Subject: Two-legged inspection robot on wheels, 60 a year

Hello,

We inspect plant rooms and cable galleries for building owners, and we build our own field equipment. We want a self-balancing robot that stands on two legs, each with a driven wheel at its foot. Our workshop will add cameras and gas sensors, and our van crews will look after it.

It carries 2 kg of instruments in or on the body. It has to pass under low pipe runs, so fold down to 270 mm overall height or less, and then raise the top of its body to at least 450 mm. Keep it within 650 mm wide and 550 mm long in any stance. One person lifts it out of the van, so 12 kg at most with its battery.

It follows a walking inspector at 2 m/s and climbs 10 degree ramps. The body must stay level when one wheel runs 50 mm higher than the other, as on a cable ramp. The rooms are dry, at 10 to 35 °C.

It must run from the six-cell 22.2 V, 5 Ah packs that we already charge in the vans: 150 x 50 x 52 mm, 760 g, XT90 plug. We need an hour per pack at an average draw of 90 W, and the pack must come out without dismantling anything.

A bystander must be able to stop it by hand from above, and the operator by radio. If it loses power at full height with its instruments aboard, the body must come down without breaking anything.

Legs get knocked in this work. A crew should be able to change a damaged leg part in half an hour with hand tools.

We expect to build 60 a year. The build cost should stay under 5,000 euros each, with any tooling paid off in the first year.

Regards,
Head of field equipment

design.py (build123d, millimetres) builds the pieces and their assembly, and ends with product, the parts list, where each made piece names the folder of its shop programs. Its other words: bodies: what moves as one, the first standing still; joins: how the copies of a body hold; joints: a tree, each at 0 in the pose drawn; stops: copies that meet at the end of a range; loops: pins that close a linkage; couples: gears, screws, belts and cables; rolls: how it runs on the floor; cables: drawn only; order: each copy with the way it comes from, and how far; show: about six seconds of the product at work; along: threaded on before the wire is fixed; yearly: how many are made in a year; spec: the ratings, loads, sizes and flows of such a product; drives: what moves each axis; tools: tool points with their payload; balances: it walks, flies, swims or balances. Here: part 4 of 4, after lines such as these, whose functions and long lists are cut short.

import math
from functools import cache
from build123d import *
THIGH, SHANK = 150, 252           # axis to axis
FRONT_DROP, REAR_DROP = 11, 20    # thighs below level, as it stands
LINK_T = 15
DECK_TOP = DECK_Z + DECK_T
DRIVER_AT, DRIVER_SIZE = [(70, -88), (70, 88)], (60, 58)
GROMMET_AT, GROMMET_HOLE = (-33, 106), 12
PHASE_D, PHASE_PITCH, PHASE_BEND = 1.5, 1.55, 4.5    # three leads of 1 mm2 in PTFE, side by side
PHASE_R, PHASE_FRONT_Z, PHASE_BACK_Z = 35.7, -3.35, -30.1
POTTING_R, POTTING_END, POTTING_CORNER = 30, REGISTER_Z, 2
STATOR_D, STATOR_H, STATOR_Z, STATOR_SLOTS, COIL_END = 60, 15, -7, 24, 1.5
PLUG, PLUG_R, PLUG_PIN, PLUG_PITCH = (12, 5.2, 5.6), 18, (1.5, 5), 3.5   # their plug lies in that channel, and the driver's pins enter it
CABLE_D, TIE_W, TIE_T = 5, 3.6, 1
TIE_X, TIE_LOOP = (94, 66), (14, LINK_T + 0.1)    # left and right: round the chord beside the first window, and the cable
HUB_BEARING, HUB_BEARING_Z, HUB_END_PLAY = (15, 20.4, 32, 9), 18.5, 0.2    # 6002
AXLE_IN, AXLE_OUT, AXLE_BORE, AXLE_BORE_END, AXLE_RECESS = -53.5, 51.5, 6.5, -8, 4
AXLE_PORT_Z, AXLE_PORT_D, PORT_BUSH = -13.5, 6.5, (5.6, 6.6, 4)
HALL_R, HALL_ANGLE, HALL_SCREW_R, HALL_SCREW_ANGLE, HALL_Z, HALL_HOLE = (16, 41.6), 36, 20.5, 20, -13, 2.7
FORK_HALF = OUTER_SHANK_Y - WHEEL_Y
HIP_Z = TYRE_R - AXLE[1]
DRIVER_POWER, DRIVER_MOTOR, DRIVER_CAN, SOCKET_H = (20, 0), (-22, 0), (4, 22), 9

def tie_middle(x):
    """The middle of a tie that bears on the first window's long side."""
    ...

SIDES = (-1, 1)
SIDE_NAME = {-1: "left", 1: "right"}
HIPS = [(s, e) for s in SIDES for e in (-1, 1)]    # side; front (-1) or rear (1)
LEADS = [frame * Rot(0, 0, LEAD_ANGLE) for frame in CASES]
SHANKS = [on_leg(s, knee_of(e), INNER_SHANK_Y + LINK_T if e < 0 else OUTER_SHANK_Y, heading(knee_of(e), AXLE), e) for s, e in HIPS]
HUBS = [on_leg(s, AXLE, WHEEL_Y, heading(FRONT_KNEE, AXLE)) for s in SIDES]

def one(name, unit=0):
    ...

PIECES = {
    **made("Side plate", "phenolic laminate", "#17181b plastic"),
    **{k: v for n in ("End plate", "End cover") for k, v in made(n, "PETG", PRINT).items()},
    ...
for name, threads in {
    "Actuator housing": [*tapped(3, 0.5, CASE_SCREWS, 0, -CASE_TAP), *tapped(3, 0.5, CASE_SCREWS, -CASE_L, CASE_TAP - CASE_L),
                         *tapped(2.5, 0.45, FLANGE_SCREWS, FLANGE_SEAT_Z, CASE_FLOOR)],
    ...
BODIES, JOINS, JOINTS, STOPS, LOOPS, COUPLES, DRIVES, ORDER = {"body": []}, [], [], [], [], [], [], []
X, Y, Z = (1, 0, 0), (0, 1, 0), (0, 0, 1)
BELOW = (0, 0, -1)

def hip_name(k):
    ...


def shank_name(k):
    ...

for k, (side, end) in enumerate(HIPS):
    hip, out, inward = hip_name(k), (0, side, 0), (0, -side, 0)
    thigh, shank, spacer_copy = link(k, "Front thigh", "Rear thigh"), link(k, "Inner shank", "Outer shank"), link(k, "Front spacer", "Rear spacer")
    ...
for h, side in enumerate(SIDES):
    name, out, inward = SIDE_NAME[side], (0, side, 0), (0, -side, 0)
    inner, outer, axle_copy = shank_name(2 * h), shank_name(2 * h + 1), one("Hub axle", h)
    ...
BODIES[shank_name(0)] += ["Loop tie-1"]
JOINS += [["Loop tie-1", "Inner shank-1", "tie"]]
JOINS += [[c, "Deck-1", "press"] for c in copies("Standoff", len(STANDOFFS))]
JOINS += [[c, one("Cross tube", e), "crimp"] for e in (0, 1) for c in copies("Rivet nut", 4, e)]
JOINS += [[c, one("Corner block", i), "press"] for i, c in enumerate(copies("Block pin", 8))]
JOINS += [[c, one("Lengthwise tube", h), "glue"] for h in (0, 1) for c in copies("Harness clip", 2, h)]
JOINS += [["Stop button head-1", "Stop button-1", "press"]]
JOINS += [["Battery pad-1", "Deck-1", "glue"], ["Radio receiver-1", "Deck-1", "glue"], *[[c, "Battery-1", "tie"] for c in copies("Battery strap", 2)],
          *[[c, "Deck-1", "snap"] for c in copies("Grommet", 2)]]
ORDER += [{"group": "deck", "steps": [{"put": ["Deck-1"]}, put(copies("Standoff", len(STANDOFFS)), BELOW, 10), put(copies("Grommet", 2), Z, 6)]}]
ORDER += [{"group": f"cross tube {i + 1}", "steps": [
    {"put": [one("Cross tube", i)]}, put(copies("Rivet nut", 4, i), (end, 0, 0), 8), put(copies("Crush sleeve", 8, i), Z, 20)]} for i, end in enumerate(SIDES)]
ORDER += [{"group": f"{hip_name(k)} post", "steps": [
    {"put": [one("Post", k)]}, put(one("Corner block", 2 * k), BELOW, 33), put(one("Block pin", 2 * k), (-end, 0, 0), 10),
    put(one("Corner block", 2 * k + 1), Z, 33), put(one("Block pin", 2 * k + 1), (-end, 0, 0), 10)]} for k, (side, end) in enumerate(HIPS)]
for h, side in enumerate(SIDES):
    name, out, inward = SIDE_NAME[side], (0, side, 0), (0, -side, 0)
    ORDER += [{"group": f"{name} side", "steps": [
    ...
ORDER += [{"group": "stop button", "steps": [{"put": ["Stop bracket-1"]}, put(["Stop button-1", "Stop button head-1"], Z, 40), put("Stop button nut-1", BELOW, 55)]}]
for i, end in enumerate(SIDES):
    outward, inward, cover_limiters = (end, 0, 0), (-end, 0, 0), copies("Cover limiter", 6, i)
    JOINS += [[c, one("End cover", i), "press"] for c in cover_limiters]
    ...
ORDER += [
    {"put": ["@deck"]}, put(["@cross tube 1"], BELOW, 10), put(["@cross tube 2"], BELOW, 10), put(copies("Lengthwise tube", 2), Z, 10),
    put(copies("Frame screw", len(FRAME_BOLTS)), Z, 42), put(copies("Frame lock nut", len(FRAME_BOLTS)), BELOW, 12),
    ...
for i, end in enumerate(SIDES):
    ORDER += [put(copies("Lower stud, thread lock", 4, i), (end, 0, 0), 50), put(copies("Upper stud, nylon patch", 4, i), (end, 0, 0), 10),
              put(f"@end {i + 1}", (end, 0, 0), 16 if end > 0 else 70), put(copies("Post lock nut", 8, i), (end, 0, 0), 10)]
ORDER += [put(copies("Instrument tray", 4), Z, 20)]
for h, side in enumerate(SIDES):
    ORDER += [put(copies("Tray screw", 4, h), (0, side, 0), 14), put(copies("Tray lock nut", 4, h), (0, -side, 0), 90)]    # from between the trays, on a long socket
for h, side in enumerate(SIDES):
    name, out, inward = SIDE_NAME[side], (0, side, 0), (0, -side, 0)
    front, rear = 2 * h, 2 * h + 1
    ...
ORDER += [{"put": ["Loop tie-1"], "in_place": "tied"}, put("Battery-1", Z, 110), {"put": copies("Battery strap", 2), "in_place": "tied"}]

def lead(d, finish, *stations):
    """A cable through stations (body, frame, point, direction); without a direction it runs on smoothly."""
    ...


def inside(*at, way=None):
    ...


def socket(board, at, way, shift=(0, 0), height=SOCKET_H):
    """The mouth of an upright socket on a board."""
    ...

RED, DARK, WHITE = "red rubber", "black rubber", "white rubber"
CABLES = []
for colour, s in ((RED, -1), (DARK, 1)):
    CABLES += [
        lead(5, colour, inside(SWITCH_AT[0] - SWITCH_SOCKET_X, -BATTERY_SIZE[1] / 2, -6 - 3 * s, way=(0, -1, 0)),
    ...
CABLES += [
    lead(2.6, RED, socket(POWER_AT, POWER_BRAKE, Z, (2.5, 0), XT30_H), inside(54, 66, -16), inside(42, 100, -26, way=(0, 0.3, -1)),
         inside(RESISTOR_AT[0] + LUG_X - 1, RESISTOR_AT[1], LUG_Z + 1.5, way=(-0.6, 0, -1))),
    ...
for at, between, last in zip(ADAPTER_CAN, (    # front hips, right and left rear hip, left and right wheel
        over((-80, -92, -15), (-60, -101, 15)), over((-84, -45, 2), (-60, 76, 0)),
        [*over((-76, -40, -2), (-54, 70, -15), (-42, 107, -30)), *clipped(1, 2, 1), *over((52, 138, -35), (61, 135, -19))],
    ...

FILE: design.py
for frame in LEADS:    # phase leads: from the winding, round the rotor in resin, through the back plate and to their plug
    corner = PHASE_R - PHASE_BEND
    CABLES += [lead(PHASE_D, colour, *[("body", frame, (r, i * PHASE_PITCH, z), way) for r, z, way in (
        (26, STATOR_Z + COIL_END, (1, 0, 1.6)), (POTTING_R, PHASE_FRONT_Z, X), (corner, PHASE_FRONT_Z, X), (PHASE_R, PHASE_FRONT_Z - PHASE_BEND, BELOW),
        (PHASE_R, PHASE_BACK_Z + PHASE_BEND, BELOW), (corner, PHASE_BACK_Z, (-1, 0, 0)), (PLUG_R + PLUG[0] / 2, PHASE_BACK_Z, (-1, 0, 0)))])
               for colour, i in ((RED, -1), (DARK, 0), ("yellow rubber", 1))]
for h, side in enumerate(SIDES):    # wheel cable: through the deck, in a slack loop to the inner shank, and into the axle
    shank, frame, tie_at = shank_name(2 * h), SHANKS[2 * h], (TIE_X[h], tie_middle(TIE_X[h]) - 3, LINK_T / 2)
    gx, gy = GROMMET_AT[0], side * GROMMET_AT[1]
    start = [socket(DRIVER_AT[h], DRIVER_MOTOR, Z), inside(32, side * 115, 11), inside(gx, gy, -42, way=BELOW), inside(gx, gy, -62, way=BELOW)]
    if side < 0:    # the arch runs inboard of the links; the spare loop is tied below the thigh's sweep, clear of the knee's scissor
        slack = [inside(gx - 2, -128, -84, way=(-0.1, -1, 0)), inside(-38, -154, -84, way=(-0.1, -1, 0)), inside(-42, -171.5, -66, way=(-0.2, 0, 1)),
                 (shank, frame, (74, -46, 16), (-0.1, 1, -0.4)), (shank, frame, tie_at, X),
                 *[(shank, frame, p) for p in ((121, -20, 19), (128, -2, 21), (116, 19, 20), (95, 28, 8), (76, 33, -5), (50, 47, -7), (36, 41, -5), (32, 27, -4),
                                               (40, 15, -4), (76, 9, -5), (100, 6, -5), (124, 3, 0), (148, 3, 16), (175, 6, 19.5))]]
    else:
        slack = [inside(gx - 2, 128, -84, way=(-0.1, 1, 0)), inside(-52, 162, -82), inside(-95, 169, -64),
                 *[(shank, frame, p) for p in ((66, 16, 19.5), (38, 5, 21), (34, -15, 21), (42, -26, 17))],
                 (shank, frame, tie_at, X), *[(shank, frame, p) for p in ((105, -28, 15), (150, -12, 20), (186, 4, 19.5))]]
    mouth = -AXLE_IN - FORK_HALF
    CABLES += [lead(CABLE_D, DARK, *start, *slack, (shank, frame, (212, 3, 29)), (shank, frame, (SHANK - 17, 0, mouth + 17), X),
                    (shank, frame, (SHANK, 0, mouth), BELOW), (shank, HUBS[h], (0, 0, -HUB_BEARING_Z), Z))]
    CABLES += [lead(1.5, colour, (shank, HUBS[h], (x, y0, -HUB_BEARING_Z), Z), (shank, HUBS[h], (x, 6, AXLE_PORT_Z + dz), Y), (shank, HUBS[h], (x, *end), way))
               for colour, x, y0, dz, end, way in ((RED, -1.55, 0, 0, (25, -11), Y), (DARK, 0, -1, 1.1, (25, -11), Y), ("yellow rubber", 1.55, 0, 0, (25, -11), Y),
                                                   (WHITE, 0, 1, -1.1, (19, HALL_Z), Y))]


def legs(front, rear):
    """Hip angles that put both legs' thighs so many degrees below level."""
    return {f"{hip_name(k)} hip": front - FRONT_DROP if end < 0 else rear - REAR_DROP for k, (side, end) in enumerate(HIPS)}


product = {
    "name": "Wheeled biped robot with five-bar legs",
    "yearly": 60,
    "pieces": PIECES,
    "bodies": BODIES,
    "joins": JOINS,
    "joints": JOINTS,
    "stops": STOPS,
    "loops": LOOPS,
    "couples": COUPLES,
    "drives": DRIVES,
    "balances": True,
    "rolls": {"along": [-1, 0, 0], "wheels": [[f"{SIDE_NAME[s]} wheel", one("Tyre", h)] for h, s in enumerate(SIDES)]},
    "tools": [{"on": "Deck-1", "at": [0, 0, round(HIP_Z + DECK_TOP, 2)], "payload_kg": 2}],
    "cables": CABLES,
    "order": ORDER,
    "show": [{"move": {**legs(0, 0), "roll": 150}, "seconds": 1.2}, {"move": {**legs(72, 72), "roll": 350}, "seconds": 1.6},
             {"move": {**legs(15, 50), "roll": 200}, "seconds": 1.1}, {"move": {**legs(50, 15), "roll": 80}, "seconds": 1.1},
             {"move": {**legs(FRONT_DROP, REAR_DROP), "roll": 0}, "seconds": 1}],
    "spec": {"grams": 10800, "volts": 22.2, "size": [None, 560, None],
             "watts": 90, "run_hours": 1,
             "loads": [{"joint": d["joint"], "newton_metres": d["peak"]} for d in DRIVES]},
}
